**Kick-off: six-axis collaborative robot arm**

We will sell this arm from our catalogue to small workshops, test labs and technical colleges. They want to load machines and move parts beside people, without a fence and without a robot specialist on the staff.

What it must do:
- Carry 6 kg at 800 mm reach, measured from shoulder centre to wrist centre. The load's centre may lie 50 mm from the centre of the tool face.
- Move the tool at 2 m/s with that load, and return to a taught point within ±0.05 mm.
- Work one shift a day, mostly at half reach or less.
- Turn at least 160° each way at base and tool, and 100° at every other joint. Nothing has to turn endlessly.
- Weigh no more than 27 kg, so that two people can set it up.
- Stay where it is when power fails, and stop when it bumps into someone.
- Let the user guide it by hand from the tool end, and show its state there from every side.
- Withstand wash-down to IP66 and run at 0 to 40 °C. No lead may run outside between foot and tool.

What it must fit:
- Grippers to ISO 9409-1-50-4-M6, with a 12-pole M12 plug, 24 V at 1 A.
- Our round pedestal, 200 mm across: six M8 threads and two 6 mm pins on a 150 mm circle. The supply plug may overhang.
- Our controller cabinet: 48 V, at most 1 kW from the mains, one M23 hybrid plug.

Plan for 400 arms a year. We build drives and automation equipment. Fitters assemble at benches with hand tools, and one fitter must be able to open and repair a joint. Our tool room makes simple two-part tools, with no moving slides.

## Design

**What the shoulder has to hold**

The worst case is the arm stretched out level. The tool face will lie 115 mm beyond the wrist centre and the load 50 mm further, so the load acts at 965 mm from the shoulder: 6 × 9.81 × 0.965 = 57 N m. I estimate the arm's own weight moment at 6.8 kg m, or 67 N m. The shoulder holds 124 N m. By the same sum the elbow holds 35 + 22 = 57 N m, and the wrist bend 6 × 9.81 × 0.165 plus the head, about 10.5 N m. Forearm roll needs less than 14 N m with the wrist bent square, and tool roll 2.9 N m.

These loads fall into three classes. One joint size throughout would save drawings, but the large gear, motor and brake weigh 2.7 kg a set, against 1.5 kg and 0.7 kg for the smaller ones. Six large sets add 6.4 kg and break the 27 kg limit. I take three sizes, two joints of each: base and shoulder, elbow and forearm roll, wrist bend and tool roll. The roll joint could do with less torque, but its bearing carries the whole forearm in bending, so it shares the elbow's size.

**Where the axes lie**

Each joint is a T-shaped housing: the output leaves at one end, and the next body joins at the branch. The T's stand beside each other, so the links must bring the arm back into line. The upper arm shifts 13 mm sideways, which brings the elbow centre back into the plane of the base axis. The forearm swings 123.5 mm aside in an S, and the last three axes meet in one point. A straight forearm would be easier to make, but it would leave the tool axis 123.5 mm beside the roll axis, and the load alone would add 7.3 N m there. With 375 mm from shoulder to elbow and 425 mm on to the wrist, the reach is 800 mm.

**Gear, motor and brake**

A planetary gear with 3 arcminutes of backlash would let the tool wander 0.84 mm at 965 mm. I choose strain wave gears, 101:1, with a crossed roller output bearing. They are short and leave the middle open for cables.

| Joints | Needed, N m | Gear average / peak, N m | Motor peak, N m | Brake at joint, N m |
|---|---|---|---|---|
| Base, shoulder | 124 | 140 / 204 | 2.7 | 242 |
| Elbow, roll | 57 | 64 / 107 | 1.5 | 111 |
| Wrist, tool | 10.5 | 14 / 36 | 0.5 | 30 |

At 75% gear efficiency the large motor gives 2.7 × 101 × 0.75 = 204 N m, just the gear's peak. The brakes sit on the motor shafts, where 2.4 N m becomes 242 N m at the joint. They are spring-applied, so they close when power goes.

At full stretch 2 m/s at the load's centre is 119°/s, and the shoulder is built for 200°/s, at which its motor turns 3370 rpm. Lifting the full load at 2 m/s takes 124 × 2.07 / 0.75 = 342 W at the motor shaft, or 7 A at 48 V before losses in motor and drive. The motor rail is laid out for 10 A steady.

**Feeling a bump**

A torque gauge in each joint would be the direct way, but it adds a flexible piece and its wiring to the load path. I read motor current and two encoders instead, one on the motor and one on the output. The output encoder has 20 bits, and one step is 0.006 mm at the load. A tube fixed to the output flange brings the output's angle to the rear, so both encoders share one reader under the drive board.

**Leads that turn with the joints**

No joint passes 180° each way, so slip rings aren't needed. Two power wires and one control lead go from board to board through the tubes; only the control lead goes on to the tool. In each tube they lie in a helix of about three turns, two and a half in the wrist, gripped at both ends; half a turn of the joint only winds it tighter or wider. The smallest tube has an 11 mm bore, and its liner leaves 10.2 mm for a plug 9.9 mm across its corners.

**Shells and links**

A hollow T can't leave a two-part die without slides. Housings, links and foot are therefore sand cast in A356 round cores, heat treated to T6, machined at the fits and painted. The links have 4 mm walls. Even the shoulder's peak of 204 N m on the upper arm's narrow end gives only 204 000 / (π × 45² × 4) = 8 MPa, so strength doesn't set the wall.

The rear caps carry no load. They are PC-ABS, moulded in simple tools, and sit on foam gaskets. Their screws clamp brass limiters onto metal pillars, so the plastic bears only the gasket's push.

Output flanges are turned from 7075-T6 because they hold the threads between modules. Motor carriers, bearing plates and encoder cups are turned from 6061-T6, which also carries heat from motor and board to the housing. Shafts are 42CrMo4, with ground seats.

**Joints a fitter can open**

Modules could meet at outside flanges with axial screws, but M5 heads alone would widen a 118 mm neck to 135 mm and leave ledges for dirt. I use a spigot in a socket, with twelve radial screws (eight in the wrist). Their countersinks lie 0.1 mm deeper than the threads, so the cones draw the spigot onto its ledge. A sprung stainless strip covers the heads, with a notch for a screwdriver.

The O-ring sits on a nose 1 mm smaller in diameter than the socket, and so passes the screw holes untouched. At the running gap a seal with two opposed lips keeps grease in and water out, on a hardened sleeve.

**Foot and tool head**

The foot is 175 mm across, with its six bolts in scallops so that a key reaches them from above. Two pins locate it, and a laser-cut plate shuts it from below.

The tool head is a stack of turned aluminium pieces with the ISO face at the end. It holds the M12 socket, a hand-guiding button, and an opal acrylic ring lit from inside.

**Assembly and repair**

The motor cartridge slides into the housing from the front. Gear, seal and output flange follow from that side; encoder cup and drive board go on from the rear. The joint is tested on the bench before it meets the arm. Then the base and shoulder joints are joined and set on the foot, and the rest follows outward to the tool head, with leads fed through, radial screws driven crosswise and strips sprung on. Gaskets and caps come last.

For service, the cap gives access to the board and plugs. The gear's cam slips onto a keyed seat behind a retaining ring, so it comes off by hand. Drilled marks on each housing and socket take a two-pin gauge, which restores the joint's zero.

**Check against the brief**

- 6 kg at 800 mm: met for torque. 124, 57 and 10.5 N m lie under the gears' average limits of 140, 64 and 14 N m. The output bearings' tilting load has to be worked out against the gear maker's limit, then tested.
- Gear life: to be tested. The life ratings at 2000 rpm are 87, 52 and 10 N m, and full stretch exceeds all three. By the cube law, constant work there leaves the shoulder about a third of its rated life. At half reach the shoulder's load roughly halves, which suits the stated duty. Elbow and wrist can still carry all of theirs, with forearm and tool level, which leaves (52 / 57)³ = 76% and (10 / 10.5)³ = 86% of rated life; the working hours must be set against that.
- 2 m/s: met at full stretch, by joint speed and power. Less than 573 mm from the turning axis, 200°/s falls short and several joints must move together; that is to be tested.
- ±0.05 mm: to be tested. Encoder resolution allows it, but gear and link flexibility decide.
- Travel: met. Base, shoulder, wrist and tool turn 180° each way, roll 150°, elbow 120°. The shoulder can't use its last stretch on this pedestal: the elbow swings in the plane of the base axis, and would strike the pedestal's side well before the upper arm hangs straight down.
- Mass: met, 24 kg against 27 kg.
- Holding without power: met on brake rating, with about twice the load at the shoulder.
- Stopping on contact: to be tested. Gear friction hides light touches, which is the price of leaving out a gauge. Two safety laser scanners therefore come with each arm; they aren't in the model yet. They stand on the floor on opposite sides of the pedestal, and each sees 270°, so together they watch all round. They slow the arm before anyone comes within reach, and for as long as anyone stays there, to a speed at which measured blows and pinches stay within the limits of ISO/TS 15066; work beside people therefore runs below 2 m/s. The brief names no safe inputs on the cabinet, so how it takes the scanners' signals must be settled before release.
- State light: met, by a closed ring of light.
- Hand guiding: to be tested. The button is at the tool end, but gear friction also decides how lightly the arm follows.
- IP66 and 0 to 40 °C: to be tested, with a drive board at work in every closed joint.
- No outside leads: met.
- Tool face, gripper plug and pedestal: met; the foot leaves 12.5 mm of pedestal all round.
- Cabinet: met for plug and voltage, open for power. The steady 10 A are 480 W, but the motor rail may peak at 21 A, and 21 × 48 = 1008 W breaks the 1 kW limit. Either the rail's current limit comes down or the cabinet buffers the peaks.
- Bench assembly and repair: met in layout, though about 480 screws, spacers, pins and O-rings make it slow. The stators are shrunk into their carriers at 150 °C, which is beyond hand tools, so the bench needs an oven, or the motors must be bought in their carriers.
- 400 arms a year: not shown. That is 800 joints of each size, and their bench hours have to be worked out.

One more weak spot: hard stops are missing. I set the ends of travel twice, in the controller and in the monitor on each drive board, a second processor that reads the output encoder and can stop the joint alone. But a joint shut off at speed still runs on against its brake, and can overwind its leads.

A plain pin won't do as a stop. At full stretch and 200°/s the load alone brings ½ × 6 × 3.37² = 34 J. Stopped within 2°, that is about 975 N m, against the shoulder's peak of 204 N m. A buffer, its place in the joint and the strength of what holds it have to be worked out. A single stop also leaves less than a full turn, so the joints that now turn 180° each way must give up some of it, and base and tool must keep their 160°. The model below doesn't have these stops.

design.py (build123d, millimetres) builds the pieces and their assembly, and ends with product, the parts list, where each made piece names the folder of its shop programs. Its other words: bodies: what moves as one, the first standing still; joins: how the copies of a body hold; joints: a tree, each at 0 in the pose drawn; couples: gears, screws, belts and cables; cables: drawn only; order: each copy with the way it comes from, and how far; show: about six seconds of the product at work; stands: false if it is held, hung or bolted down; mounted: what a wall, door or bench holds; yearly: how many are made in a year; spec: the ratings, loads, sizes and flows of such a product; drives: what moves each axis; tools: tool points with their payload; unit: two parts of one bought reducer or screw. Part 1 of 3:

FILE: design.py
"""Six-axis collaborative arm, 6 kg at 800 mm: six joint modules in three sizes, two cast links, a foot and a tool head."""
import math
from collections import defaultdict
from dataclasses import dataclass
from functools import cache

from build123d import *


# ---------------------------------------------------------------- axes and links
SHOULDER_HEIGHT = 152
UPPER_ARM = 375  # A2 to A3
FOREARM = 425  # A3 to A5
SHOULDER_ANGLE, ELBOW_ANGLE, WRIST_ANGLE = 44, -108.5, -115.5
RATIO = 101  # strain wave gears of 200 and 202 teeth, with the circular spline as output

# ---------------------------------------------------------------- sizes that all joints share
GAP = 0.5  # running gap between a housing and what it turns
SLIP, PRESS = 0.04, 0.04  # play of a pilot or a bonded seat, and interference on the ground shaft; on the diameter
SHRINK_FIT = 0.09  # of a stator, which is still tight when its carrier is 60 K warmer
BEARING_FIT, BEARING_PLAY = 0.012, 0.02  # k5 on the shaft, H7 in the seat; cam and encoder rings slip on their ground seats with that play
WIDE_SLIP = 0.1  # play of the motor's flanges in a housing and of the encoder cup on the motor, which leaves the centring to the gear
SLIDE = 0.03  # play of the turned seats in which a bearing's outer ring floats
HUB_PRESS, DISC_PLAY = 0.02, 0.15  # the brake's thin hub on its ground seat, and its disc across the flats
SPIGOT_PLAY = 0.03  # H7/g6, which the radial screws close with a small part of their preload
DRAW = 0.1  # a socket's countersinks lie so much deeper than the spigot's threads, and the cones draw the spigot onto its ledge
LEAD = 0.5  # lead-in chamfer
STOCK = 1.5  # on cast faces that are machined
CAST_CORNER = 2  # inside corners of castings
SEAM_SLANT = 20  # of the cap's seam
RING_LIP, RING_GROOVE, RING_SHEET = 1.5, 0.6, 0.5  # the bright ring lies in a groove behind a lip
RING_WRAP, RING_NOTCH = 359.5, (2, 3)  # its ends butt at the back, where a notch takes a screwdriver
CORD, CORD_DEPTH, CORD_WIDTH, CORD_LAND = 1.5, 1.2, 2, 0.7  # O-ring and its groove in a spigot's nose
SEAL_STEP, SEAL_LENGTH, SEAL_RAMP = 0.5, 2.8, 15  # the O-ring's bore is narrower than the socket, so the ring passes the screw holes untouched
THIN_CORD, THIN_CORD_DEPTH, THIN_CORD_WIDTH = 1, 0.8, 1.4  # O-rings of tool flange and light ring, and their rebates
FACE_GROOVE = (1.4, 0.75)  # width and depth, in cords, of the O-ring grooves in the gear's two mounting faces
SLEEVE_WALL, SLEEVE_PRESS, SKIRT_FOOT, SKIRT_LEAD = 0.3, 0.08, -0.8, 0.6  # the output seal's track, on the flange's skirt
LIP_PRESS = 0.25  # the track spreads the output seal's lips by so much all round
ZERO_MARK_D, ZERO_MARK_Z = 2.5, 6  # a drilled cone at the back of each housing and socket; a two-pin gauge drops into both at the joint's zero
LEDGE = 4.5  # floor of a socket
BEARING_WIDTH, MOTOR_FLOOR, DIAPHRAGM, DIAPHRAGM_ROOM = 7, 9, 0.6, 0.7
GEAR_PIN, GEAR_PIN_GRIP, OUTPUT_PIN = (3, 20), 4, (3, 10)
PLATE_SCREW_ANGLES, PLATE_SCREW_BELOW = (90, 270), 0.1
TRACK_RELIEF, KEY_SUNK = 0.05, 0.6  # the front bearing passes over the seal's track; share of the cam's key that lies in the shaft
CLIP_GROOVE, CLIP, WASHER_THICK = (0.6, 0.35), (0.55, 2), 1  # width and depth of the cam's retaining groove, section of its ring, the V-ring's counterface
CUP_WALL, CUP_FLOOR, CUP_PILOT, CUP_SLOT, CUP_SCREW_SEAT = 2, 5, 5, 8, 3
CUP_SLEEVE, CUP_PIN, CUP_PIN_ANGLE = (3.2, 6), (2.5, 6), 180
THIN_BEARING_WIDTH, THIN_BEARING_FLOAT = 4, 0.5
MOTOR_RING_HUB, TRACK_THICK, READ_GAP, HUB_CLAMP, HUB_LIP, TUBE_FLAT = 4, 1.8, 0.6, 3.5, 0.6, 0.3
READER_ANGLES, READER_ARM, READER_SCREW = (0, 120, 240), 6, (2, 6)
SET_SCREW_ANGLES, SET_SCREW = (135, 225), (2, 3)
SPACER, SPACER_STUD, BOARD, GAP_PAD = 5, 5, 1.6, 5.5
SPACER_ANGLES, BRAKE_ANGLES, CUP_ANGLES = (60, 180, 300), (30, 150, 270), (90, 210, 330)
TUBE_LEAD_ANGLE, MOTOR_LEAD_ANGLE, ENCODER_LEAD_ANGLE, BRAKE_SOCKET_ANGLE, BRAKE_LEAD_ANGLE = 120, 240, 30, 330, 345
GASKET, GASKET_SEATED = 2, 1.35  # closed-cell EPDM foam, squeezed by a third against solid stops
DISC_THICK, DISH_DEPTH, DISH_SLOPE = 1.6, 1.5, 3.5
LINER_WALL, LINER_SQUEEZE, LINER_ROOM = 0.4, 0.15, 0.2  # the cable tube's liner goes on through the encoder hub's lip
GROMMET_SQUEEZE, GROMMET_LIP = 0.3, 0.7
V_RING_STRETCH, V_RING_PRESS = 0.045, 0.2  # its bore is smaller than the shaft by this share, and its lip bears on the washer
SPRING_ROOM, SPRING_WALL, SPRING_STRIP = 2, 3.4, 0.45
CAP_BOSS_DROP, CAP_BOSS_FLOOR, CAP_BOSS_D, CAP_RECESS_D = 12.4, 2.4, 9.6, 6.2
LIMITER_BORE, LIMITER_SHANK, LIMITER_HEAD = 3.2, (4.5, 2.5), (6, 0.5)  # longer than the boss's floor, so a cap screw clamps metal only
CAP_SKIRT = 0.6  # the skirt is so much thicker than the top, for a broad seat on the gasket
RIB_ANGLES = (15, 90, 160, 200, 270, 345)  # ribs that centre a cap in its housing
SPACER_FLATS, PILLAR_FLATS, PILLAR_BOSS_R, PILLAR_BOSS_HEIGHT = 5, 4.5, 3.5, 12
# width, depth, socket's height, plug above it; one plug of each bus lead passes through the tube of its joint
PLUGS = {"Arm bus": (10.2, 5.2, 8, 8.5), "Wrist bus": (7, 7, 10, 7.5), "Control": (8, 5, 6, 3), "Motor": (12, 5.5, 8, 8.5), "Signal": (8, 4, 4.5, 2.5)}
# of the board sockets: x, y, hole
PINS = {"Arm bus": ((0, -2.5, 1.9), (0, 2.5, 1.9)), "Wrist bus": ((0, -1.5, 1.1), (0, 1.5, 1.1)), "Control": tuple((x, y, 0.8) for x in (-1, 1) for y in (-2, 0, 2)),
        "Motor": tuple((0, y, 1.8) for y in (-3.5, 0, 3.5)), "Signal": ()}
CONTROL_D, LANE = 2.4, 2.5  # the control lead runs between the two power wires, which lie so far to each side
COIL_RAMP = 26  # over which the wires in a cable tube run into their helix
BEND = 3.1  # of leads, in diameters
# the bracket to which the bus leads are tied: they run along its z axis, and its foot lies toward +x
BRACKET_SHEET, BRACKET_FOOT, BRACKET_HEIGHT, BRACKET_HOLES, BRACKET_CORNER = 1.2, (18.5, 17), 10.5, (15, 5), 2
BRACKET_TONGUE, BRACKET_WAIST, BRACKET_SCREW, BRACKET_TAP = 10, (7, 3), (3, 6), 5.7
TIE, TIE_HEAD, TIE_Z = (2.5, 1), (4, 4.5, 3.5), 7
LUG_REACH, LUG_LENGTH, LUG_SCREWS = 10, 10, 6  # a link's lug for the bracket, and its screws, inward from the ledge's bore
PITCH = {2: 0.4, 2.5: 0.45, 3: 0.5, 4: 0.7, 5: 0.8, 6: 1}
CLEARANCE = {2: 2.4, 2.5: 2.9, 3: 3.4, 4: 4.5, 5: 5.5, 8: 9}
CAP_HEAD = {2: 3.8, 3: 5.5, 4: 7}  # ISO 4762
SUNK_HEAD = {2: 4.48, 2.5: 5.6, 3: 6.72, 4: 8.96, 5: 11.2}  # ISO 10642
SUNK_BELOW = 0.4  # countersunk heads lie this far under the ring

JOINT_TABLE = dict(
    name=("Large", "Middle", "Small"),
    # outside: z runs from the housing's output face to its cap, x along the branch
    radius=(60, 48, 39), front=(67, 63, 57), rear=(93, 77, 73), branch=(88, 79, 66), blend=(7, 8, 8),
    seam=(41, 33, 27), wall=(4.5, 4, 4), ring_width=(17, 14, 10),
    crown=(6, 5, 4.5), cap_corner=(7, 11, 8),
    cap_top_r=(58, 45.5, 37), cap_wall=(2.5, 2.4, 2.2), disc_r=(44, 32, 26.5), dish_r=(27, 19, 15), cap_screw_r=(51, 41, 32),
    # angle of each cap screw and the length of the pillar under it
    pillars=(((45, 30), (135, 60), (225, 60), (315, 30)), ((60, 30), (180, 50), (300, 30)), ((60, 35), (180, 50), (300, 35))),
    # spigot and socket between modules
    socket_r=(53.5, 42.5, 34), socket_depth=(19.5, 16.5, 13.5), spigot_wall=(14, 12.5, 10), ledge_r=(43, 33.5, 26.5),
    radial_screw=((5, 12), (4, 10), (3, 8)), key_pin=((4, 10), (3, 10), (2.5, 8)), key_r=(48.5, 38, 30.3),
    # hat-type strain wave gear with crossed roller bearing
    gear_size=(25, 20, 14), gear_d=(110, 90, 70), spline_d=(85, 70, 50), flex_d=(62.5, 51, 36.5), race_r=(45, 36.5, 27),
    z_bearing=(10.5, 9.5, 8.5), spline_width=(10, 8, 6.5), bearing_width=(20, 17, 14.5), hat_thick=(3, 3, 2.5),
    gear_cord=(1, 0.8, 0.6), spline_o_ring=(66, 53, 37.5), rim_o_ring=(93, 76, 57),
    gear_screw=((4, 40), (3, 35), (3, 30)), gear_screw_r=(51, 42, 32), gear_count=(12, 12, 8),
    output_screw=((4, 25), (3, 20), (3, 16)), output_screw_r=(38.5, 31, 22), output_count=(12, 12, 8),
    flange_thick=(7, 6, 5), seal_bore=(100, 80, 62), seal_width=(5, 5, 4), shoulder_thick=(11, 9, 8),
    # motor, shaft and tube
    stator_d=(85, 68, 50), stator_bore=(54, 44, 33), rotor_bore=(42, 34, 24), motor_length=(38, 26, 22), end_turns=(6, 5, 4.5),
    carrier_wall=(2.5, 2, 2), carrier_flange=(4, 4, 3.5), ball_bearing=((35, 47), (30, 42), (20, 32)),
    shaft_bore=(26.5, 21.5, 15), cam_bore=(30, 25, 18), hub_bore=(33, 28, 19), ring_bore=(31, 26, 17.5), tube_d=(25, 20, 14), tube_bore=(22, 17, 11),
    preload=(130, 120, 90), cam_key=((3, 8), (3, 8), (2, 6)), grease_seal_d=(42, 37, 28),
    v_ring=((4, 6, 7.5), (4, 6, 7.5), (3, 4.5, 5.5)), washer=((25, 42), (20, 35), (15, 28)),  # section, fitted and free width; bore and outside
    plate_screw=((2.5, 6), (2, 6), (2, 5)),
    # brake, encoder cup, boards and leads
    brake_d=(80, 66, 48), brake_length=(16, 13, 12), brake_screw=(20, 16, 12), brake_disc_r=(26, 24, 17),
    encoder_bearing=((30, 37), (25, 32), (17, 23)), cup_screw=(35, 30, 30),
    spacer_r=(30, 30, 21.5), board_r=(42, 36, 28), board_hole_r=(9, 9, 7), board=("Shoulder", "Arm", "Wrist"), fittings=("Arm", "Arm", "Wrist"),
    pad=((36, 12), (36, 12), (26, 8)), pad_r=(28.5, 23, 19),
    # radii of the board's sockets: power and control at the branch, the same at the tube, motor, and encoder and brake; no pin stands over the encoder hub
    branch_sockets=((20, 30), (14, 24), (11, 16.8)), tube_sockets=((27, 19.5), (22, 15), (22, 15)), motor_socket_r=(19.5, 14, 12), signal_socket_r=(33, 26, 20.5),
    motor_lead_r=(37, 28.5, 21), motor_lead_hole=(7.5, 7.5, 5), riser_r=(50.5, 41, 31.8),
    power_d=(2, 2, 1.6), motor_wire_d=(2, 2, 1.4), signal_d=(2, 2, 1.6), coil_turns=(3, 3, 2.5),
    # ratings: at the joint in N m (the gear's limits for average and for repeated peak torque), peak of the motor and hold of the brake in N m, peak current in A rms
    rated=(140, 64, 14), peak=(204, 107, 36), motor_torque=(2.7, 1.5, 0.5), brake_torque=(2.4, 1.1, 0.3), amps=(21, 12, 6),
)


class Joint:
    """One size of joint module: a column of the table, and the stations along its axis that follow from it."""

    def __init__(j, column):
        for key, row in JOINT_TABLE.items():
            setattr(j, key, row[column])
        j.length = j.front + j.rear
        j.branch_r = j.radius - 1
        j.groove_r = j.branch_r - RING_GROOVE
        j.spigot_r = j.socket_r - SPIGOT_PLAY / 2
        j.seal_r = j.socket_r - SEAL_STEP
        j.gear_r = j.gear_d / 2
        j.hat_r = j.race_r + 1  # bore of the flexspline's rim
        j.carrier_r = j.stator_d / 2 + j.carrier_wall
        j.cup_bore_r = j.carrier_r - CUP_WALL
        j.z_spline = j.z_bearing - j.spline_width
        j.z_flange = j.z_spline - j.flange_thick
        j.z_tip = -GAP - j.socket_depth
        j.z_tube = j.z_tip + LEAD
        j.z_skirt = j.seal_width + 1
        j.z_cam = j.z_spline + 0.5
        j.z_v_ring = j.z_cam - CLIP_GROOVE[0]
        j.z_washer = j.z_v_ring - j.v_ring[1]
        j.z_pocket = j.z_washer - WASHER_THICK
        j.z_nose = j.z_washer + 1
        j.z_key = j.z_bearing + 1 + j.cam_key[1] / 2
        j.track_r = (j.ball_bearing[0] - TRACK_RELIEF) / 2
        j.keyway_r = j.track_r - KEY_SUNK * j.cam_key[0]
        j.clip_r = j.cam_bore / 2 - CLIP_GROOVE[1]
        j.radial_count = j.output_count  # the radial screws stand between the output screws
        j.output_angles, j.output_pin_angle = [k * 360 / j.output_count for k in range(j.output_count)], 180 / j.output_count
        j.z_hat = j.z_bearing + j.bearing_width
        j.z_plate = j.z_hat + j.hat_thick
        j.z_carrier = j.z_plate + j.hat_thick
        j.z_seat = j.z_carrier + j.carrier_flange
        j.z_shoulder = j.z_seat + j.shoulder_thick
        j.z_front_bearing = j.z_plate + 1
        j.z_motor = j.z_front_bearing + BEARING_WIDTH + 1
        j.z_stack = (j.z_motor + j.end_turns, j.z_motor + j.motor_length - j.end_turns)
        j.z_rear_bearing = j.z_motor + j.motor_length + 1.5
        j.z_brake = j.z_rear_bearing + MOTOR_FLOOR
        j.z_brake_top = j.z_brake + j.brake_length
        j.z_motor_ring = j.z_brake_top + 0.4
        j.z_shaft_end = j.z_motor_ring + MOTOR_RING_HUB
        j.z_hub = j.z_shaft_end + 0.6
        j.z_track = j.z_hub + TRACK_THICK
        j.z_reader = j.z_track + READ_GAP
        j.z_cup = j.z_brake - CUP_PILOT
        j.z_cup_pin = j.z_cup + CUP_PILOT / 2
        j.z_cup_floor = j.z_reader + BOARD
        j.z_cup_top = j.z_cup_floor + CUP_FLOOR
        j.z_encoder_bearing = j.z_cup_floor + THIN_BEARING_FLOAT
        j.z_hub_top = j.z_cup_top + HUB_CLAMP
        j.z_tube_end = j.z_hub_top - HUB_LIP
        j.z_board = j.z_cup_top + SPACER
        j.z_board_top = j.z_board + BOARD
        j.z_cap_boss = j.length - CAP_BOSS_DROP
        j.z_pillar = j.z_cap_boss + CAP_BOSS_FLOOR - LIMITER_SHANK[1]
        j.ring_seat_r = j.ring_bore / 2  # of both encoder rings
        j.lug_leads = j.ledge_r - LUG_SCREWS - BRACKET_HOLES[0]  # how far off a link's axis the leads leave it, toward the cap
        j.reader_r = j.ring_seat_r + 9
        j.reader_screw_r = j.cup_bore_r - 3
        j.offset = j.branch + GAP + j.front  # from a branch's housing to the housing whose output it holds
        j.seam_plane = Plane((0, 0, j.front + j.seam), x_dir=way(SEAM_SLANT), z_dir=way(SEAM_SLANT + 90))
        j.socket_plane = Plane((j.branch, 0, j.front), x_dir=(0, 0, 1), z_dir=(1, 0, 0))
        j.motor_rise_r, j.signal_rise_r = j.carrier_r + 2.5, j.carrier_r + 3.5
        j.plugs = dict(branch="Arm bus", tube=f"{j.fittings} bus", motor="Motor", encoder="Signal", brake="Signal", branch_control="Control", tube_control="Control")
        # the board's sockets: radius and angle
        j.sockets = dict(branch=(j.branch_sockets[0], 0), tube=(j.tube_sockets[0], TUBE_LEAD_ANGLE), motor=(j.motor_socket_r, MOTOR_LEAD_ANGLE),
                         encoder=(j.signal_socket_r, ENCODER_LEAD_ANGLE), brake=(j.signal_socket_r, BRAKE_SOCKET_ANGLE),
                         branch_control=(j.branch_sockets[1], 0), tube_control=(j.tube_sockets[1], TUBE_LEAD_ANGLE))


def way(angle):
    """A direction in the xz plane, from +x toward +z."""
    return Vector(math.cos(math.radians(angle)), 0, math.sin(math.radians(angle)))


LARGE, MIDDLE, SMALL = Joint(0), Joint(1), Joint(2)

# ---------------------------------------------------------------- links, foot and tool head
LINK_WALL, LINK_GAP = 4, 0.2
UPPER_LENGTH = UPPER_ARM - LARGE.branch - MIDDLE.branch
UPPER_SHIFT = MIDDLE.offset - LARGE.offset  # brings A4 back to the plane of A1
UPPER_TAPER = (10, 195)
FORE_LENGTH = FOREARM - MIDDLE.front - GAP - SMALL.branch
FORE_SHIFT = SMALL.offset  # the forearm swings aside so that A6 meets A4
FORE_SWING, FORE_TAPER = (30, 275), (45, 265)

FOOT_HEIGHT = SHOULDER_HEIGHT - LARGE.front - GAP
FOOT_NECK = FOOT_HEIGHT - RING_LIP - LARGE.ring_width
FOOT_BELL = ((87.5, 0), (87, 9), (85, 18), (80.5, 26), (72, 36), (64.5, 46), (60.5, 56), (LARGE.branch_r, FOOT_NECK))
FOOT_ROOM_R = (54, 52)  # at the floor and under the socket
FOOT_BOLT_R, FOOT_BOLT_ANGLES, FOOT_PIN_D = 75, range(30, 360, 60), 6
SCALLOP_R, SCALLOP_AT, SCALLOP_FLOOR, SCALLOP_DRAFT, SCALLOP_BLEND = 14, 76.5, 11.5, 2, 2.5
BOLT_SEAT_D, BOLT_SEAT_Z = 18, 10
BASE_PLATE_R, BASE_PLATE_THICK, BASE_RECESS, BASE_SCREW_R, BASE_SCREW_ANGLES = 67, 2, 5.5, 62.5, range(15, 360, 60)
BASE_GASKET_R, BASE_REBATE_R = (54.5, 58.5), 59
INLET_ANGLE, INLET_Z, INLET_FACE_R, INLET_SEAT_D, INLET_THREAD = 60, 21, 73, 34, (20, 1.5)  # the seat takes a 24 mm socket spanner

# tool head: z = 0 is the end of its socket, the tool face lies toward -z
TOOL_FACE = SMALL.front + GAP - 115
HEAD_R, HEAD_CORNER, HEAD_BORE_R, HEAD_HUB_R = 44, 5, 24.5, 37
LIGHT_TOP, LIGHT_BOTTOM, LIGHT_BORE_R, HEAD_HUB_END, HEAD_BOTTOM = -14, -19, 40, -22.5, -49.5
FLANGE_TOP = TOOL_FACE + 14
ISO_FLANGE_D, ISO_CIRCLE_R, ISO_RECESS_D, ISO_RECESS_DEPTH = 63, 25, 31.5, 6  # ISO 9409-1-50-4-M6
FLANGE_RIM, FLANGE_NECK = 4.5, (3.15, 0.8)  # the rim at the tool face; width and depth of the neck behind it
HEAD_SCREW_R, HEAD_SCREW_COUNT, HEAD_SCREW_SEAT = 28, 6, -16.8
HEAD_PIN, HEAD_PIN_ANGLE = (3, 30), 240
LIGHT_PLAY, LIGHT_PILOT = 0.15, (1, 0.7)  # the light ring floats between two O-rings, round a pilot on each side, and is free to grow
BUTTON_Z, BUTTON_D, PORT_FACE_R, PORT_END_R = -32.5, 16, 42, 20.5
BUTTON_THREAD, PORT_THREAD, PORT_SEAT_D = (12, 1), (16, 1.5), 22
LAMP_Z, LAMP_LEAD_ANGLE = -17, 60
TOOL_BOARD_R, TOOL_SPACER_R, TOOL_SPACER_ANGLES = 23.5, 19, (45, 135, 270)
TOOL_BOARD_TOP = FLANGE_TOP + SPACER + BOARD
HEAD_LOOP = ((0, 0, -30.5), (15, -17, -30.5), (4.5, -20.5, -12.5))  # corners of the control lead's service loop
TOOL_SOCKETS = dict(bus=(13, 250), button=(10, 0), port_a=(11.5, 155), port_b=(11.5, 205), lamps=(12, LAMP_LEAD_ANGLE))


# ---------------------------------------------------------------- features
def chamfered(points):
    """Outline points (r, z); a third number breaks that corner by so much."""
    out = []
    for k, p in enumerate(points):
        if len(p) == 2:
            out.append(p)
            continue
        for q in (points[k - 1], points[(k + 1) % len(points)]):
            share = p[2] / math.dist(p[:2], q[:2])
            out.append((p[0] + (q[0] - p[0]) * share, p[1] + (q[1] - p[1]) * share))
    return out


def turn(points, on=Plane.XY, mode=Mode.ADD):
    """Revolves an outline (r, z) about the z axis of a plane."""
    with BuildSketch(Plane(on.origin, x_dir=on.x_dir, z_dir=-on.y_dir)) as outline:
        with BuildLine():
            Polyline(*chamfered(points), close=True)
        make_face()
    revolve(outline.sketch, Axis(on.origin, on.z_dir), mode=mode)


def annulus(r0, r1, z0, z1, edge=0):
    return [(r, z, edge) if edge and r else (r, z) for r, z in ((r0, z0), (r1, z0), (r1, z1), (r0, z1))]


def around(r, angle, z=0):
    return Vector(r * math.cos(math.radians(angle)), r * math.sin(math.radians(angle)), z)


def spaced(count):
    """Even angles that leave 0 degrees free for a pin."""
    return [(k + 0.5) * 360 / count for k in range(count)]


def axial(r, angles, z, facing=1, on=Plane.XY):
    """Places on a circle, in a face that looks along +z or -z."""
    return [on.location * Plane(around(r, a, z), x_dir=around(1, a), z_dir=(0, 0, facing)).location for a in angles]


def radial(r, angles, z, on=Plane.XY):
    """Places round a cylinder, looking outward."""
    return [on.location * Plane(around(r, a, z), x_dir=(0, 0, 1), z_dir=around(1, a)).location for a in angles]


@dataclass
class Holes:
    """Like holes, each along -z of its place. kind: drill, tap, ream, or seat (flat-bottomed); sink: diameter of a countersink."""
    places: list
    kind: str
    d: float
    depth: float
    blind: bool = False
    sink: float = 0
    pitch: float = 0

    @property
    def lead(h):
        return h.pitch or PITCH[h.d]

    @property
    def drill_d(h):
        return h.d - (h.lead if h.kind == "tap" else 0.1 if h.kind == "ream" else 0)

    @property
    def drill_depth(h):
        return h.depth + h.blind * (2 * h.lead if h.kind == "tap" else 0.5 if h.kind == "ream" else 0)


def drill(*patterns):
    for h in patterns:
        r, above = h.d / 2, 16 if h.kind == "seat" else 0.3
        with BuildPart(mode=Mode.PRIVATE) as tool:
            mouth = [(h.sink / 2 + above, above), (r, r - h.sink / 2)] if h.sink else [(r, above)]
            tip = [(h.drill_d / 2, -h.depth), (h.drill_d / 2, -h.drill_depth), (0, -h.drill_depth - 0.3 * h.drill_d)] if h.blind else [(0, -h.depth)]
            turn(list(dict.fromkeys([(0, above), *mouth, (r, -h.depth), *tip])))
        add([place * tool.part for place in h.places], mode=Mode.SUBTRACT)


def radial_z(j):
    """Of the radial screws, from a socket's end face."""
    return -RING_LIP - j.ring_width / 2


def zero_mark(r, angle, z, on=Plane.XY):
    return Holes(radial(r, [angle], z, on), "drill", ZERO_MARK_D, 0.2, blind=True)


def socket_holes(j, on, key_depth=LEDGE + 1, blind=False, back=180):
    """The radial screws, the clocking pin, and the zero mark under the ring's notch."""
    m = j.radial_screw[0]
    return [Holes(radial(j.groove_r, spaced(j.radial_count), radial_z(j) - DRAW, on), "drill", CLEARANCE[m], j.groove_r - j.socket_r + 1, sink=SUNK_HEAD[m] + 2 * SUNK_BELOW),
            Holes(axial(j.key_r, [0], -j.socket_depth, 1, on), "drill", j.key_pin[0] + 0.05, key_depth, blind), zero_mark(j.groove_r, back, radial_z(j), on)]


def seal_ramp(bore_r, z):
    """The ramp that leads an O-ring into its bore, or the like step of a spigot, from its foot at z."""
    return [(bore_r - SEAL_STEP, z), (bore_r, z + SEAL_STEP / math.tan(math.radians(SEAL_RAMP)))]


def socket_bore(j):
    """Outline of a socket from its ledge to its mouth: the O-ring's bore, the ramp, the fit and the lead-in."""
    return [(j.seal_r, -j.socket_depth), *seal_ramp(j.socket_r, SEAL_LENGTH - j.socket_depth), (j.socket_r, -0.8), (j.socket_r + 0.8, 0)]


def cut_socket(j, on):
    turn([(0, -j.socket_depth), *socket_bore(j), (j.socket_r + 1.8, 1), (0, 1)], on, Mode.SUBTRACT)


def spigot_tip(j, z):
    """Outline of a spigot's tip at z, from its face outward: the nose and its ramp."""
    return [(j.spigot_r - SEAL_STEP, z, 0.3), *seal_ramp(j.spigot_r, z + SEAL_LENGTH + 0.3)]


def cord_groove(j):
    """Root and walls of the O-ring's groove, from the end face of the socket that takes the spigot."""
    return j.seal_r - CORD_DEPTH, CORD_LAND - j.socket_depth, CORD_LAND + CORD_WIDTH - j.socket_depth


def cut_cord_groove(j, on):
    root, z0, z1 = cord_groove(j)
    turn(annulus(root, j.socket_r, z0, z1), on, Mode.SUBTRACT)


def key_grip(j):
    return round(0.6 * j.key_pin[1])


def spigot_holes(j, on):
    """on: the end face of the socket that takes the spigot. The threads lie on the wet side of the O-ring, so they are blind."""
    m, length = j.radial_screw
    engaged = length - (j.groove_r - SUNK_BELOW - j.spigot_r)
    return [Holes(radial(j.spigot_r, spaced(j.radial_count), radial_z(j), on), "tap", m, round(engaged + 1.6 * PITCH[m], 1), blind=True),
            Holes(axial(j.key_r, [0], -j.socket_depth, -1, on), "ream", j.key_pin[0], key_grip(j), blind=True)]


def bracket_screws(at, z=0):
    return [at * Pos(BRACKET_HOLES[0], side * BRACKET_HOLES[1], z) for side in (-1, 1)]


def bracket_holes(at):
    return Holes(bracket_screws(at), "tap", BRACKET_SCREW[0], BRACKET_TAP, blind=True)


def flange_bracket(j):
    """Where the lead bracket stands on an output flange: across the tube's mouth, its foot away from the clocking pin."""
    return axial(0, [180], j.z_tip, -1)[0]


def link_bracket(j, on):
    return axial(j.lug_leads, [0], -j.socket_depth, -1, on)[0]


# ---------------------------------------------------------------- joint housings
@cache
def housing_skin(j):
    """The solid T with its blend, longer than the housing at front and rear."""
    with BuildPart() as tee:
        with BuildSketch(Plane((0, 0, -10), x_dir=(-1, 0, 0))):
            Circle(j.radius)
        extrude(amount=j.length + 20)
        with BuildSketch(Plane((0, 0, j.front), x_dir=(0, 0, -1), z_dir=(1, 0, 0))):
            Circle(j.branch_r)
        extrude(amount=j.branch)
        fillet([e for e in tee.edges() if e.geom_type not in (GeomType.LINE, GeomType.CIRCLE)], j.blend)
    return tee.part


@cache
def housing_room(j, beyond=25):
    """The cored inside, as cast, running on beyond the three mouths."""
    inner, neck = j.radius - j.wall, j.carrier_r + 1.2
    with BuildPart() as branch:
        floor = -j.socket_depth
        turn([(0, -j.branch), (j.branch_r - j.wall, -j.branch), (j.branch_r - j.wall, floor - LEDGE, CAST_CORNER), (j.ledge_r, floor - LEDGE), (j.ledge_r, floor + STOCK),
              (j.seal_r - STOCK, floor + STOCK, CAST_CORNER), (j.seal_r - STOCK, beyond), (0, beyond)], j.socket_plane)
        turn(annulus(0, j.radius, -5, j.z_shoulder), mode=Mode.SUBTRACT)
    with BuildPart() as room:
        turn([(0, -beyond), (j.gear_r - STOCK, -beyond), (j.gear_r - STOCK, j.z_seat - STOCK, CAST_CORNER), (neck, j.z_seat - STOCK), (neck, j.z_shoulder - 0.5),
              (inner, j.z_shoulder - 0.5, CAST_CORNER), (inner, j.length + beyond), (0, j.length + beyond)], Plane((0, 0, 0), x_dir=(-1, 0, 0)))
        add(branch.part)
        for angle, length in j.pillars:  # bosses for the cap's pillars
            with BuildSketch(Plane(around(j.cap_screw_r, angle, j.z_pillar - length + 1), x_dir=around(1, angle))):
                Circle(PILLAR_BOSS_R)
                Rectangle(inner - j.cap_screw_r + 1, 2 * PILLAR_BOSS_R, align=(Align.MIN, Align.CENTER))
            extrude(amount=-PILLAR_BOSS_HEIGHT, mode=Mode.SUBTRACT)
    return room.part


def pillar_seats(j):
    return [place for angle, length in j.pillars for place in axial(j.cap_screw_r, [angle], j.z_pillar - length)]


def pillar_seat_d(j):
    return 12 if j is LARGE else 8


def housing_holes(j):
    """The gear's screws and pin, the cap's pillars, and the zero mark."""
    return [Holes(axial(j.gear_screw_r, spaced(j.gear_count), j.z_seat, -1), "tap", j.gear_screw[0], j.shoulder_thick + 1.1),
            Holes(axial(j.gear_screw_r, [180], j.z_seat, -1), "ream", 3, GEAR_PIN_GRIP, blind=True),
            Holes(pillar_seats(j), "tap", 3, SPACER_STUD + 1.5, blind=True), zero_mark(j.radius, 180, ZERO_MARK_Z)]


def housing_bore(j):
    """Seats of the lip seal and the gear."""
    seal = GAP + j.seal_width
    return [(j.gear_r + 1 + LEAD, 0), (j.gear_r + 1, LEAD), (j.gear_r + 1, seal), (j.gear_r + 0.3, seal), (j.gear_r, seal + 0.3), (j.gear_r, j.z_seat)]


def housing(j):
    with BuildPart() as part:
        add(housing_skin(j))
        split(bisect_by=Plane.XY, keep=Keep.TOP)
        split(bisect_by=j.seam_plane, keep=Keep.BOTTOM)
        add(housing_room(j), mode=Mode.SUBTRACT)
        turn([(0, 0), *housing_bore(j), (0, j.z_seat)], mode=Mode.SUBTRACT)
        turn([(j.radius - 0.6, 0), (j.radius + 0.2, 0), (j.radius + 0.2, 0.8)], mode=Mode.SUBTRACT)
        cut_socket(j, j.socket_plane)
        turn(annulus(j.groove_r, j.branch_r + 3, -RING_LIP - j.ring_width, -RING_LIP), j.socket_plane, Mode.SUBTRACT)
        drill(Holes([place * Pos(0, 0, 1) for place in pillar_seats(j)], "seat", pillar_seat_d(j), 1))
        drill(*housing_holes(j), *socket_holes(j, j.socket_plane))
    return part.part


# ---------------------------------------------------------------- caps
def crown(j, r, drop=0):
    """A point of the cap's domed top, or so far under it."""
    return r, j.length - j.crown * (r / j.radius) ** 2 - drop


def dished_top(j, rim, drop, ease=0):
    """Draws the top from the axis out to rim, with the sunk centre, and gives its two ends."""
    dish = j.dish_r + ease
    edge = crown(j, dish, drop)
    floor = edge[1] - DISH_DEPTH
    Polyline((0, floor), (dish - DISH_SLOPE, floor), edge)
    ThreePointArc(edge, crown(j, (dish + rim) / 2, drop), crown(j, rim, drop))
    return (0, floor), crown(j, rim, drop)


@cache
def cap_body(j, inset=0, skirt=0):
    """The cap as a solid, square at the bottom; with inset, what lies so far inside its outer face, and by skirt more at the side."""
    rise = (j.radius + 4) * math.tan(math.radians(SEAM_SLANT))
    foot = (j.radius + 0.9 - inset - skirt, j.front + j.seam - rise - 6)
    waist = (j.radius + 0.05 - inset - skirt, j.front + j.seam + rise + 1)
    corner = crown(j, j.cap_top_r - 0.5 - inset, inset)
    with BuildPart() as body:
        with BuildSketch(Plane.XZ) as outline:
            with BuildLine():
                centre, seat = dished_top(j, j.disc_r + 0.15 + inset / 3, DISC_THICK + inset, 0.4 + inset / 5)
                step = crown(j, seat[0] + 0.05 + inset / 2, inset)
                Line(seat, step)
                ThreePointArc(step, crown(j, (step[0] + corner[0]) / 2, inset), corner)
                side = TangentArc(waist, corner, tangent=Vector(waist) - Vector(foot))
                Polyline(waist, foot, (0, foot[1]), centre)
            make_face()
            fillet(outline.vertices().sort_by_distance(side @ 1)[0], j.cap_corner - inset)
        revolve(axis=Axis.Z)
    return body.part


def cap_rim_plane(j):
    return j.seam_plane.offset(GASKET_SEATED)


@cache
def cap_screw_pin(j):
    """Recess for a cap screw and hole for its limiter, with draft, from the underside of the boss."""
    hole = (LIMITER_SHANK[0] + SLIP) / 2
    with BuildPart() as pin:
        turn([(0, 0), (hole, 0), (hole + 0.05, CAP_BOSS_FLOOR), (CAP_RECESS_D / 2, CAP_BOSS_FLOOR), (CAP_RECESS_D / 2 + 0.2, CAP_BOSS_DROP), (0, CAP_BOSS_DROP)])
    return pin.part


def cap_screw_places(j):
    return axial(j.cap_screw_r, [angle for angle, _ in j.pillars], j.z_cap_boss)


@cache
def cap(j):
    mouth = j.radius - j.wall - 0.3
    with BuildPart() as inside:  # screw bosses and centring ribs
        for place in cap_screw_places(j):
            for z, d in ((0, CAP_BOSS_D), (CAP_BOSS_DROP, CAP_BOSS_D + 0.5)):
                with BuildSketch(Plane(place * Pos(4, 0, z))):
                    SlotCenterToCenter(8, d)
            loft()
        for angle in RIB_ANGLES:
            tip = j.front + j.seam + around(mouth, angle).X * math.tan(math.radians(SEAM_SLANT)) - 4
            for z, thick, depth in ((tip, 1, 2.2), (j.length, 1 + (j.length - tip) / 50, 2.2 + (j.length - tip) / 100)):
                with BuildSketch(Plane(around(mouth - depth, angle, z), x_dir=around(1, angle))):
                    Rectangle(12, thick, align=(Align.MIN, Align.CENTER))
            loft()
        add(cap_body(j, j.cap_wall / 2), mode=Mode.INTERSECT)
    with BuildPart() as rim_cut:  # all under the seam but the tips of the ribs
        turn([(mouth - 0.9, j.front - 10), (j.radius + 5, j.front - 10), (j.radius + 5, j.length), (mouth + 0.2, j.length)])
        split(bisect_by=cap_rim_plane(j), keep=Keep.BOTTOM)
    with BuildPart() as part:
        add(cap_body(j))
        add(cap_body(j, j.cap_wall, CAP_SKIRT), mode=Mode.SUBTRACT)
        add(inside.part)
        add(rim_cut.part, mode=Mode.SUBTRACT)
        add([place * cap_screw_pin(j) for place in cap_screw_places(j)], mode=Mode.SUBTRACT)
    return part.part


def disc(j):
    with BuildPart() as part:
        with BuildSketch(Plane.XZ):
            with BuildLine():
                top = dished_top(j, j.disc_r - 0.05, 0)
                under = dished_top(j, j.disc_r, DISC_THICK, 0.4)
                Line(top[0], under[0])
                Line(top[1], under[1])
            make_face()
        revolve(axis=Axis.Z)
    return part.part


def gasket_ovals(j):
    """Half axes of the cap gasket's outer and inner edge."""
    return [(r / math.cos(math.radians(SEAM_SLANT)), r) for r in (j.radius, j.radius - j.wall + 0.3)]


def gasket(j):
    outer, inner = gasket_ovals(j)
    with BuildPart() as part:
        with BuildSketch():
            Ellipse(*outer)
            Ellipse(*inner, mode=Mode.SUBTRACT)
        extrude(amount=GASKET)
    return part.part


def ring_strip_width(j):
    return j.ring_width - 0.2


def ring(j):
    """A rolled strip that springs into the groove over the radial screws."""
    with BuildPart() as part:
        with BuildSketch(Plane.XZ):
            with Locations((j.groove_r + RING_SHEET / 2, 0)):
                Rectangle(RING_SHEET, ring_strip_width(j))
        revolve(axis=Axis.Z, revolution_arc=RING_WRAP)
        with Locations((j.groove_r, 0)):
            Box(4 * RING_SHEET, *RING_NOTCH, align=(Align.CENTER, Align.MIN, Align.CENTER), mode=Mode.SUBTRACT)
    return part.part


# ---------------------------------------------------------------- turned pieces of a joint
def tube_seat_r(j):
    return j.tube_d / 2 - 0.25


def output_flange_outline(j):
    """The land between relief and screws bears on the circular spline's O-ring."""
    skirt, hub, pocket = (j.seal_bore + SLEEVE_PRESS) / 2 - SLEEVE_WALL, tube_seat_r(j), (j.washer[1] + WIDE_SLIP) / 2
    pilot, relief = j.spline_d / 2, j.flex_d / 2 + 0.2
    return [(hub, j.z_tip, LEAD), *spigot_tip(j, j.z_tip),
            (j.spigot_r, SKIRT_FOOT, 0.3), (skirt, SKIRT_FOOT), (skirt, j.z_skirt, SKIRT_LEAD), (pilot, j.z_skirt, LEAD), (pilot, j.z_spline),
            (relief, j.z_spline), (relief, j.z_spline - 1), (pocket, j.z_spline - 1, LEAD), (pocket, j.z_pocket), (hub, j.z_pocket, 0.1)]


def output_flange_holes(j):
    m = j.output_screw[0]
    return [Holes(axial(j.output_screw_r, j.output_angles, j.z_tip, -1), "seat", CAP_HEAD[m] + 0.5, j.z_flange - j.z_tip),
            Holes(axial(j.output_screw_r, j.output_angles, j.z_flange, -1), "drill", CLEARANCE[m], j.flange_thick + 0.1),
            Holes(axial(j.output_screw_r, [j.output_pin_angle], j.z_spline), "ream", OUTPUT_PIN[0], OUTPUT_PIN[1] / 2, blind=True),
            *spigot_holes(j, Plane.XY.offset(-GAP)), bracket_holes(flange_bracket(j))]


def output_flange(j):
    with BuildPart() as part:
        turn(output_flange_outline(j))
        cut_cord_groove(j, Plane.XY.offset(-GAP))
        drill(*output_flange_holes(j))
    return part.part


def cable_tube_outline(j):
    bore, seat, outer = j.tube_bore / 2, tube_seat_r(j) - SLIP / 2, j.tube_d / 2
    start, step, hub_step = j.z_tube, j.z_pocket, j.z_hub - 0.5
    return [(bore, start, 0.2), (seat, start, 0.3), (seat, step), (outer, step), (outer, hub_step), (seat, hub_step), (seat, j.z_tube_end, 0.3), (bore, j.z_tube_end, 0.2)]


def tube_flat_r(j):
    return tube_seat_r(j) - TUBE_FLAT


def cable_tube(j):
    """Its end is the encoder hub's shoulder, and two flats take the hub's set screws."""
    with BuildPart() as part:
        turn(cable_tube_outline(j))
        with BuildSketch(Plane.XY.offset(j.z_cup_top)):
            with Locations(*axial(tube_flat_r(j), SET_SCREW_ANGLES, 0)):
                Rectangle(2 * TUBE_FLAT, j.tube_d, align=(Align.MIN, Align.CENTER))
        extrude(amount=HUB_CLAMP, mode=Mode.SUBTRACT)
    return part.part


def shaft_seats(j):
    """Fits on the rotor shaft, from the gear to the encoder: diameter, from, to."""
    journal = j.ball_bearing[0] + BEARING_FIT
    rear_end = j.z_rear_bearing + BEARING_WIDTH - 0.3  # short of the bearing's face, on which the brake hub stops
    return dict(cam=(j.cam_bore - BEARING_PLAY, j.z_nose, j.z_bearing), seal=(2 * j.track_r, j.z_bearing, j.z_front_bearing - 0.5),
                front=(journal, j.z_front_bearing - 0.5, j.z_front_bearing + BEARING_WIDTH), rotor=(j.rotor_bore + PRESS, j.z_stack[0], j.z_stack[1]),
                rear=(journal, j.z_rear_bearing, rear_end), brake=(j.hub_bore + HUB_PRESS, rear_end, j.z_motor_ring), encoder=(j.ring_bore - BEARING_PLAY, j.z_motor_ring, j.z_shaft_end))


def rotor_shaft_outline(j, extra=0):
    """extra: grinding stock on the fits; the seal's track is then still one with the front journal."""
    seat = {name: (d / 2 + extra, z0, z1) for name, (d, z0, z1) in shaft_seats(j).items()}
    abutment, collar, bore = j.ball_bearing[0] / 2 + 1.5, j.rotor_bore / 2 + 1.5, j.shaft_bore / 2
    (track, shoulder, step), (journal, _, stop) = seat["seal"], seat["front"]
    front = [(journal, shoulder, 0.2 + extra)] if extra else [(track, shoulder, 0.2), (track, step), (journal, step)]
    rising = [(abutment, stop, j.z_stack[0]), seat["rotor"], (collar, j.z_stack[1], j.z_stack[1] + 2.5)]
    falling = [(abutment, j.z_stack[1] + 2.5, j.z_rear_bearing), seat["rear"], seat["brake"], seat["encoder"]]
    return [(bore, j.z_nose, 0.3), (seat["cam"][0], j.z_nose, 0.3), (seat["cam"][0], shoulder), *front, (journal, stop), *(p for r, z0, z1 in rising for p in ((r, z0, 0.2), (r, z1))),
            *(p for r, z0, z1 in falling for p in ((r, z0), (r, z1, 0.2))), (bore, j.z_shaft_end, 0.3)]


def key_plane(j):
    """The floor of the keyway, with x along the shaft."""
    return Plane(radial(j.keyway_r, [0], j.z_key)[0])


def rotor_shaft(j):
    """The cam slips on up to the shoulder; a key drives it and a retaining ring keeps it there."""
    width, length = j.cam_key
    with BuildPart() as part:
        turn(rotor_shaft_outline(j))
        turn(annulus(j.clip_r, j.track_r, j.z_v_ring, j.z_cam), mode=Mode.SUBTRACT)
        with BuildSketch(key_plane(j)):
            SlotOverall(length, width)
        extrude(amount=width, mode=Mode.SUBTRACT)
    return part.part


def stack_holes(j, z, depth):
    """Where the gear's screws and pin pass through a flange."""
    return [Holes(axial(j.gear_screw_r, spaced(j.gear_count), z, -1), "drill", CLEARANCE[j.gear_screw[0]], depth + 0.1),
            Holes(axial(j.gear_screw_r, [180], z, -1), "drill", 3.1, depth + 0.1)]


def bearing_plate_outline(j):
    """Its spigot stands in the flexspline's rim, and so centres the cam in the gear."""
    seal, seat, rim, pilot = j.grease_seal_d / 2, (j.ball_bearing[1] + BEARING_PLAY) / 2, j.gear_r - WIDE_SLIP / 2, (j.stator_d - SHRINK_FIT - SLIP) / 2
    nose, back, spigot, face = j.z_plate - 5, j.z_front_bearing + BEARING_WIDTH, j.hat_r - SLIP / 2, j.z_hat + DIAPHRAGM + DIAPHRAGM_ROOM
    return [(seal, nose, LEAD), (seal + 2.5, nose, LEAD), (seal + 2.5, face), (spigot, face, 0.3), (spigot, j.z_plate), (rim, j.z_plate, 0.3), (rim, j.z_carrier, LEAD),
            (pilot, j.z_carrier), (pilot, j.z_carrier + 2.5, LEAD), (seat + 3, j.z_carrier + 2.5), (seat + 3, back, LEAD), (seat, back, LEAD), (seat, j.z_front_bearing),
            (seat - 1.7, j.z_front_bearing), (seat - 1.7, j.z_plate + 0.3), (seal - 1.5, j.z_plate + 0.3), (seal - 1.5, j.z_plate - 1), (seal, j.z_plate - 1)]


def bearing_plate_holes(j):
    """The gear's screws and pin, and the two screws that shut the motor against its wave spring."""
    m = j.plate_screw[0]
    return [*stack_holes(j, j.z_plate, j.hat_thick),
            Holes(axial(j.gear_screw_r, PLATE_SCREW_ANGLES, j.z_plate, -1), "drill", CLEARANCE[m], j.hat_thick + 0.1, sink=SUNK_HEAD[m] + 2 * PLATE_SCREW_BELOW)]


def bearing_plate(j):
    with BuildPart() as part:
        turn(bearing_plate_outline(j))
        drill(*bearing_plate_holes(j))
    return part.part


def motor_carrier_outline(j):
    stator, seat, rim = (j.stator_d - SHRINK_FIT) / 2, (j.ball_bearing[1] + SLIDE) / 2, j.gear_r - WIDE_SLIP / 2
    lip, pilot, cup = j.z_rear_bearing + BEARING_WIDTH + SPRING_ROOM, (j.ball_bearing[1] + 3 - SLIP) / 2, j.cup_bore_r - WIDE_SLIP / 2
    return [(stator, j.z_carrier, LEAD), (rim, j.z_carrier, LEAD), (rim, j.z_seat, LEAD), (j.carrier_r, j.z_seat), (j.carrier_r, j.z_cup, 0.3), (cup, j.z_cup), (cup, j.z_brake, LEAD),
            (pilot, j.z_brake), (pilot, j.z_brake + 1.5, 0.3), (seat - SPRING_WALL, j.z_brake + 1.5, 0.3), (seat - SPRING_WALL, lip), (seat, lip),
            (seat, j.z_rear_bearing, LEAD), (stator - 1, j.z_rear_bearing), (stator - 1, j.z_stack[1]), (stator, j.z_stack[1])]


def motor_carrier_holes(j):
    return [*stack_holes(j, j.z_carrier, j.carrier_flange),
            Holes(axial(j.gear_screw_r, PLATE_SCREW_ANGLES, j.z_carrier, -1), "tap", j.plate_screw[0], j.carrier_flange + 0.1),
            Holes(axial(j.spacer_r, BRAKE_ANGLES + CUP_ANGLES, j.z_brake), "tap", 3, MOTOR_FLOOR + 0.1),
            Holes(axial(j.motor_lead_r, [MOTOR_LEAD_ANGLE], j.z_brake), "drill", j.motor_lead_hole, MOTOR_FLOOR + 0.1),
            Holes(radial(j.cup_bore_r, [CUP_PIN_ANGLE], j.z_cup_pin), "ream", CUP_PIN[0], CUP_PIN[1] - CUP_WALL, blind=True)]


def motor_carrier(j):
    with BuildPart() as part:
        turn(motor_carrier_outline(j))
        drill(*motor_carrier_holes(j))
    return part.part


def encoder_cup_outline(j):
    """The tube's end places the hub, so the bearing's outer ring floats both ways in a plain bore."""
    seat = (j.encoder_bearing[1] + SLIDE) / 2
    return [(j.cup_bore_r, j.z_cup, LEAD), (j.carrier_r, j.z_cup, 0.3), (j.carrier_r, j.z_cup_top, 0.8), (seat, j.z_cup_top, 0.3),
            (seat, j.z_cup_floor, 0.3), (j.cup_bore_r, j.z_cup_floor)]


def encoder_cup_slots(j):
    """Angle, width and depth of the ways for the leads, which end under the reader, and of the slot for the clocking pin."""
    return [*((angle, CUP_SLOT, j.z_reader - 0.2 - j.z_cup) for angle in (ENCODER_LEAD_ANGLE, MOTOR_LEAD_ANGLE, BRAKE_LEAD_ANGLE)),
            (CUP_PIN_ANGLE, CUP_PIN[0] + SLIDE, (CUP_PILOT + CUP_PIN[0]) / 2 + 0.25)]


def encoder_cup_holes(j):
    return [Holes(axial(j.spacer_r, CUP_ANGLES, j.z_cup_top), "seat", 6, CUP_SCREW_SEAT),
            Holes(axial(j.spacer_r, CUP_ANGLES, j.z_cup_top), "drill", CLEARANCE[3], CUP_FLOOR + 0.1),
            Holes(axial(j.spacer_r, SPACER_ANGLES, j.z_cup_top), "tap", 3, CUP_FLOOR + 0.1),
            Holes(axial(j.reader_screw_r, READER_ANGLES, j.z_cup_top), "tap", READER_SCREW[0], CUP_FLOOR + 0.1)]

def encoder_cup(j):
    """Holds the output encoder's bearing and reader on one centre, carries the board, and leads the bridge's heat to the housing. Its screws clamp onto sleeves."""
    with BuildPart() as part:
        turn(encoder_cup_outline(j))
        for angle, width, depth in encoder_cup_slots(j):
            with BuildSketch(*axial(j.cup_bore_r, [angle], j.z_cup)):
                Rectangle(3 * CUP_WALL, width)
            extrude(amount=depth, mode=Mode.SUBTRACT)
        drill(*encoder_cup_holes(j))
    return part.part


def hub_seats(j):
    """Fits on the encoder hub: diameter, from, to."""
    return dict(ring=(j.ring_bore - BEARING_PLAY, j.z_hub, j.z_track), bearing=(j.encoder_bearing[0] + BEARING_FIT, j.z_encoder_bearing, j.z_cup_top))


def hub_clamp_r(j):
    return j.encoder_bearing[0] / 2 - 0.1


def encoder_hub_outline(j, extra=0):
    """extra: grinding stock on the fits."""
    ring, journal = (d / 2 + extra for d, _, _ in hub_seats(j).values())
    bore, lip, collar, clamp = tube_seat_r(j), j.tube_bore / 2 + LINER_ROOM, j.encoder_bearing[0] / 2 + 1.1, hub_clamp_r(j)
    return [(bore, j.z_hub, 0.3), (ring, j.z_hub, 0.2), (ring, j.z_track), (collar, j.z_track, 0.1), (collar, j.z_encoder_bearing, 0.1), (journal, j.z_encoder_bearing),
            (journal, j.z_cup_top - 0.5), (clamp, j.z_cup_top), (clamp, j.z_hub_top, 0.3), (lip, j.z_hub_top, 0.2), (lip, j.z_tube_end, 0.1), (bore, j.z_tube_end)]


def hub_screws_z(j):
    return (j.z_cup_top + j.z_tube_end) / 2


def encoder_hub_holes(j):
    return [Holes(radial(hub_clamp_r(j), SET_SCREW_ANGLES, hub_screws_z(j)), "tap", SET_SCREW[0], hub_clamp_r(j) - tube_seat_r(j) + 0.2)]


def encoder_hub(j):
    """Carries the output encoder's ring beside its bearing. Its lip stops on the cable tube's end and sets the read gap; two set screws bear on the tube's flats."""
    with BuildPart() as part:
        turn(encoder_hub_outline(j))
        drill(*encoder_hub_holes(j))
    return part.part


def socket_place(spot, z):
    return Rot(0, 0, spot[1]) * Pos(spot[0], 0, z)


def drill_for_socket(spot, pins):
    drill(*(Holes([socket_place(spot, BOARD) * Pos(x, y)], "drill", d, BOARD + 0.1) for x, y, d in pins))


def drive_board(j):
    with BuildPart() as part:
        with BuildSketch():
            Circle(j.board_r)
            Circle(j.board_hole_r, mode=Mode.SUBTRACT)
            with Locations(*(around(j.spacer_r, a) for a in SPACER_ANGLES)):
                Circle(1.6, mode=Mode.SUBTRACT)
        extrude(amount=BOARD)
        for use, kind in j.plugs.items():
            drill_for_socket(j.sockets[use], PINS[kind])
    return part.part


# ---------------------------------------------------------------- links
def ease(z, span):
    """Rises smoothly from 0 to 1 over the span."""
    return 0.5 - 0.5 * math.cos(math.pi * min(max((z - span[0]) / (span[1] - span[0]), 0), 1))


def link_loft(z0, z1, shift, swing, radii, taper, count):
    """Round sections, square to a centre line that swings aside by shift."""
    with BuildPart() as body:
        for k in range(count + 1):
            z = z0 + (z1 - z0) * k / count
            slope = shift * (ease(z + 0.5, swing) - ease(z - 0.5, swing)) * (0 < k < count)
            with BuildSketch(Plane((shift * ease(z, swing), 0, z), x_dir=(1, 0, -slope), z_dir=(slope, 0, 1))):
                Circle(radii[0] + (radii[1] - radii[0]) * ease(z, taper))
        loft()
    return body.part


UPPER_ENDS = ((LARGE, Plane.XY), (MIDDLE, Plane((UPPER_SHIFT, 0, UPPER_LENGTH), x_dir=(1, 0, 0), z_dir=(0, 0, -1))))
FORE_SOCKET = Plane((0, 0, 0), x_dir=(1, 0, 0), z_dir=(0, 0, -1))
FORE_SPIGOT = Plane((FORE_SHIFT, 0, FORE_LENGTH), x_dir=(1, 0, 0), z_dir=(0, 0, -1))


@cache
def upper_arm_skin(inset=0):
    return link_loft(LINK_GAP + inset, UPPER_LENGTH - LINK_GAP - inset, UPPER_SHIFT, UPPER_TAPER, (LARGE.branch_r - inset, MIDDLE.branch_r - inset), UPPER_TAPER, 10)


@cache
def forearm_skin(inset=0):
    start = MIDDLE.socket_depth + LEDGE if inset else RING_LIP + MIDDLE.ring_width
    return link_loft(start, FORE_LENGTH - LINK_GAP - inset, FORE_SHIFT, FORE_SWING, (MIDDLE.branch_r - inset, SMALL.branch_r - inset), FORE_TAPER, 18)


def core_spigot(j, on, beyond):
    """Narrows a link's room to the bore of a spigot, and leaves a lug there for the lead bracket."""
    bore = j.socket_r - j.spigot_wall
    turn([(bore - 1, 0), (j.radius + 5, 0), (j.radius + 5, 1.3 * (j.radius + 5 - bore)), (bore - 1, 3)], on, Mode.SUBTRACT)
    turn(annulus(0, bore, -j.socket_depth - beyond, 15), on)
    edge, face, back = j.ledge_r - LUG_REACH, -j.socket_depth - STOCK, LUG_LENGTH - j.socket_depth
    with BuildSketch(Plane(on.origin, x_dir=on.x_dir, z_dir=-on.y_dir)) as lug:
        Polygon((edge, face), (bore + 1, face), (bore + 1, back + bore + 1 - edge), (edge, back), align=None)
    extrude(lug.sketch, amount=bore, both=True, mode=Mode.SUBTRACT)


@cache
def upper_arm_room(beyond=25):
    with BuildPart() as room:
        add(upper_arm_skin(LINK_WALL))
        for j, on in UPPER_ENDS:
            core_spigot(j, on, beyond)
    return room.part


@cache
def forearm_room(beyond=25):
    j = MIDDLE
    with BuildPart() as room:
        add(forearm_skin(LINK_WALL))
        core_spigot(SMALL, FORE_SPIGOT, beyond)
        under, corner = -j.socket_depth - LEDGE, j.branch_r - LINK_WALL - CAST_CORNER
        turn([(corner - 1, under + 1), (corner + 5, under + 1), (corner + 5, under - 5)], FORE_SOCKET, Mode.SUBTRACT)
        turn([(0, -j.socket_depth - 8), (j.ledge_r, -j.socket_depth - 8), (j.ledge_r, STOCK - j.socket_depth), (j.seal_r - STOCK, STOCK - j.socket_depth, CAST_CORNER),
              (j.seal_r - STOCK, beyond), (0, beyond)], FORE_SOCKET)
    return room.part


def add_spigot(j, on):
    turn([(0, -j.socket_depth), *spigot_tip(j, -j.socket_depth), (j.spigot_r, LINK_GAP + 1), (0, LINK_GAP + 1)], on)
    cut_cord_groove(j, on)


def upper_arm_holes():
    return [h for j, on in UPPER_ENDS for h in (*spigot_holes(j, on), bracket_holes(link_bracket(j, on)))]


@cache
def make_upper_arm():
    with BuildPart() as part:
        add(upper_arm_skin())
        for j, on in UPPER_ENDS:
            add_spigot(j, on)
        add(upper_arm_room(), mode=Mode.SUBTRACT)
        drill(*upper_arm_holes())
    return part.part


def forearm_holes():
    return [*socket_holes(MIDDLE, FORE_SOCKET), *spigot_holes(SMALL, FORE_SPIGOT), bracket_holes(link_bracket(SMALL, FORE_SPIGOT))]


def collar_outline(j):
    """The outside of a socket, solid, from under its groove to its end face."""
    return [(0, -RING_LIP - j.ring_width - 1), (j.groove_r, -RING_LIP - j.ring_width - 1), (j.groove_r, -RING_LIP), (j.branch_r, -RING_LIP), (j.branch_r, 0), (0, 0)]


@cache
def make_forearm():
    with BuildPart() as part:
        add(forearm_skin())
        turn(collar_outline(MIDDLE), FORE_SOCKET)
        add_spigot(SMALL, FORE_SPIGOT)
        add(forearm_room(), mode=Mode.SUBTRACT)
        cut_socket(MIDDLE, FORE_SOCKET)
        drill(*forearm_holes())
    return part.part


@cache
def make_lead_bracket():
    """The cable tie lies in the waist of its tongue; the leads run in over the outside of the bend."""
    x, t, (reach, width) = CONTROL_D / 2, BRACKET_SHEET, BRACKET_FOOT
    with BuildPart() as part:
        with BuildSketch(Plane.XZ) as section:
            Polygon((x, 0), (reach, 0), (reach, t), (x + t, t), (x + t, BRACKET_HEIGHT), (x, BRACKET_HEIGHT), align=None)
            for corner, radius in (((x, 0, 0), 2 * t), ((x + t, t, 0), t)):
                fillet(section.vertices().sort_by_distance(corner)[0], radius)
        extrude(amount=width / 2, both=True)
        with BuildSketch():
            Polygon(*bracket_foot(x), align=None)
        extrude(amount=BRACKET_HEIGHT, mode=Mode.INTERSECT)
        with BuildSketch(Plane.YZ):
            with Locations((0, TIE_Z)):
                Rectangle(width, BRACKET_WAIST[1])
                Rectangle(*BRACKET_WAIST, mode=Mode.SUBTRACT)
        extrude(amount=reach, mode=Mode.SUBTRACT)
        drill(Holes(bracket_screws(Pos(), t), "drill", CLEARANCE[BRACKET_SCREW[0]], t + 0.1))
    return part.part


def bracket_foot(start):
    """The foot's outline from the tongue, at start, round to the tongue again."""
    (reach, width), tongue, cut = BRACKET_FOOT, BRACKET_TONGUE / 2, BRACKET_CORNER
    flare = 2 * BRACKET_HOLES[0] - reach
    half = [(start, tongue), (flare - (width / 2 - tongue), tongue), (flare, width / 2), (reach - cut, width / 2), (reach, width / 2 - cut)]
    return [*((x, -y) for x, y in half), *reversed(half)]


# ---------------------------------------------------------------- foot
FOOT_SOCKET = Plane((0, 0, FOOT_HEIGHT), x_dir=(0, 1, 0), z_dir=(0, 0, 1))


def bell_curve():
    return Spline(*FOOT_BELL, tangents=((-0.035, 1), (-0.05, 1)))


@cache
def foot_bell():
    """The solid bell with its six blended scallops."""
    with BuildPart() as scallop:
        with BuildSketch(Plane((SCALLOP_AT + 10, 0, SCALLOP_FLOOR))):
            SlotCenterToCenter(20, 2 * SCALLOP_R)
        extrude(amount=FOOT_NECK - SCALLOP_FLOOR - 1, taper=-SCALLOP_DRAFT)
        fillet(scallop.edges().group_by(Axis.Z)[0], CAST_CORNER)
    with BuildPart() as bell:
        with BuildSketch(Plane.XZ):
            with BuildLine():
                bell_curve()
                Polyline(FOOT_BELL[-1], (0, FOOT_NECK), (0, 0), FOOT_BELL[0])
            make_face()
        revolve(axis=Axis.Z)
        add([Rot(0, 0, angle) * scallop.part for angle in FOOT_BOLT_ANGLES], mode=Mode.SUBTRACT)
        fillet([e for rim in bell.faces().filter_by(GeomType.REVOLUTION)[0].inner_wires() for e in rim.edges()], SCALLOP_BLEND)
    return bell.part
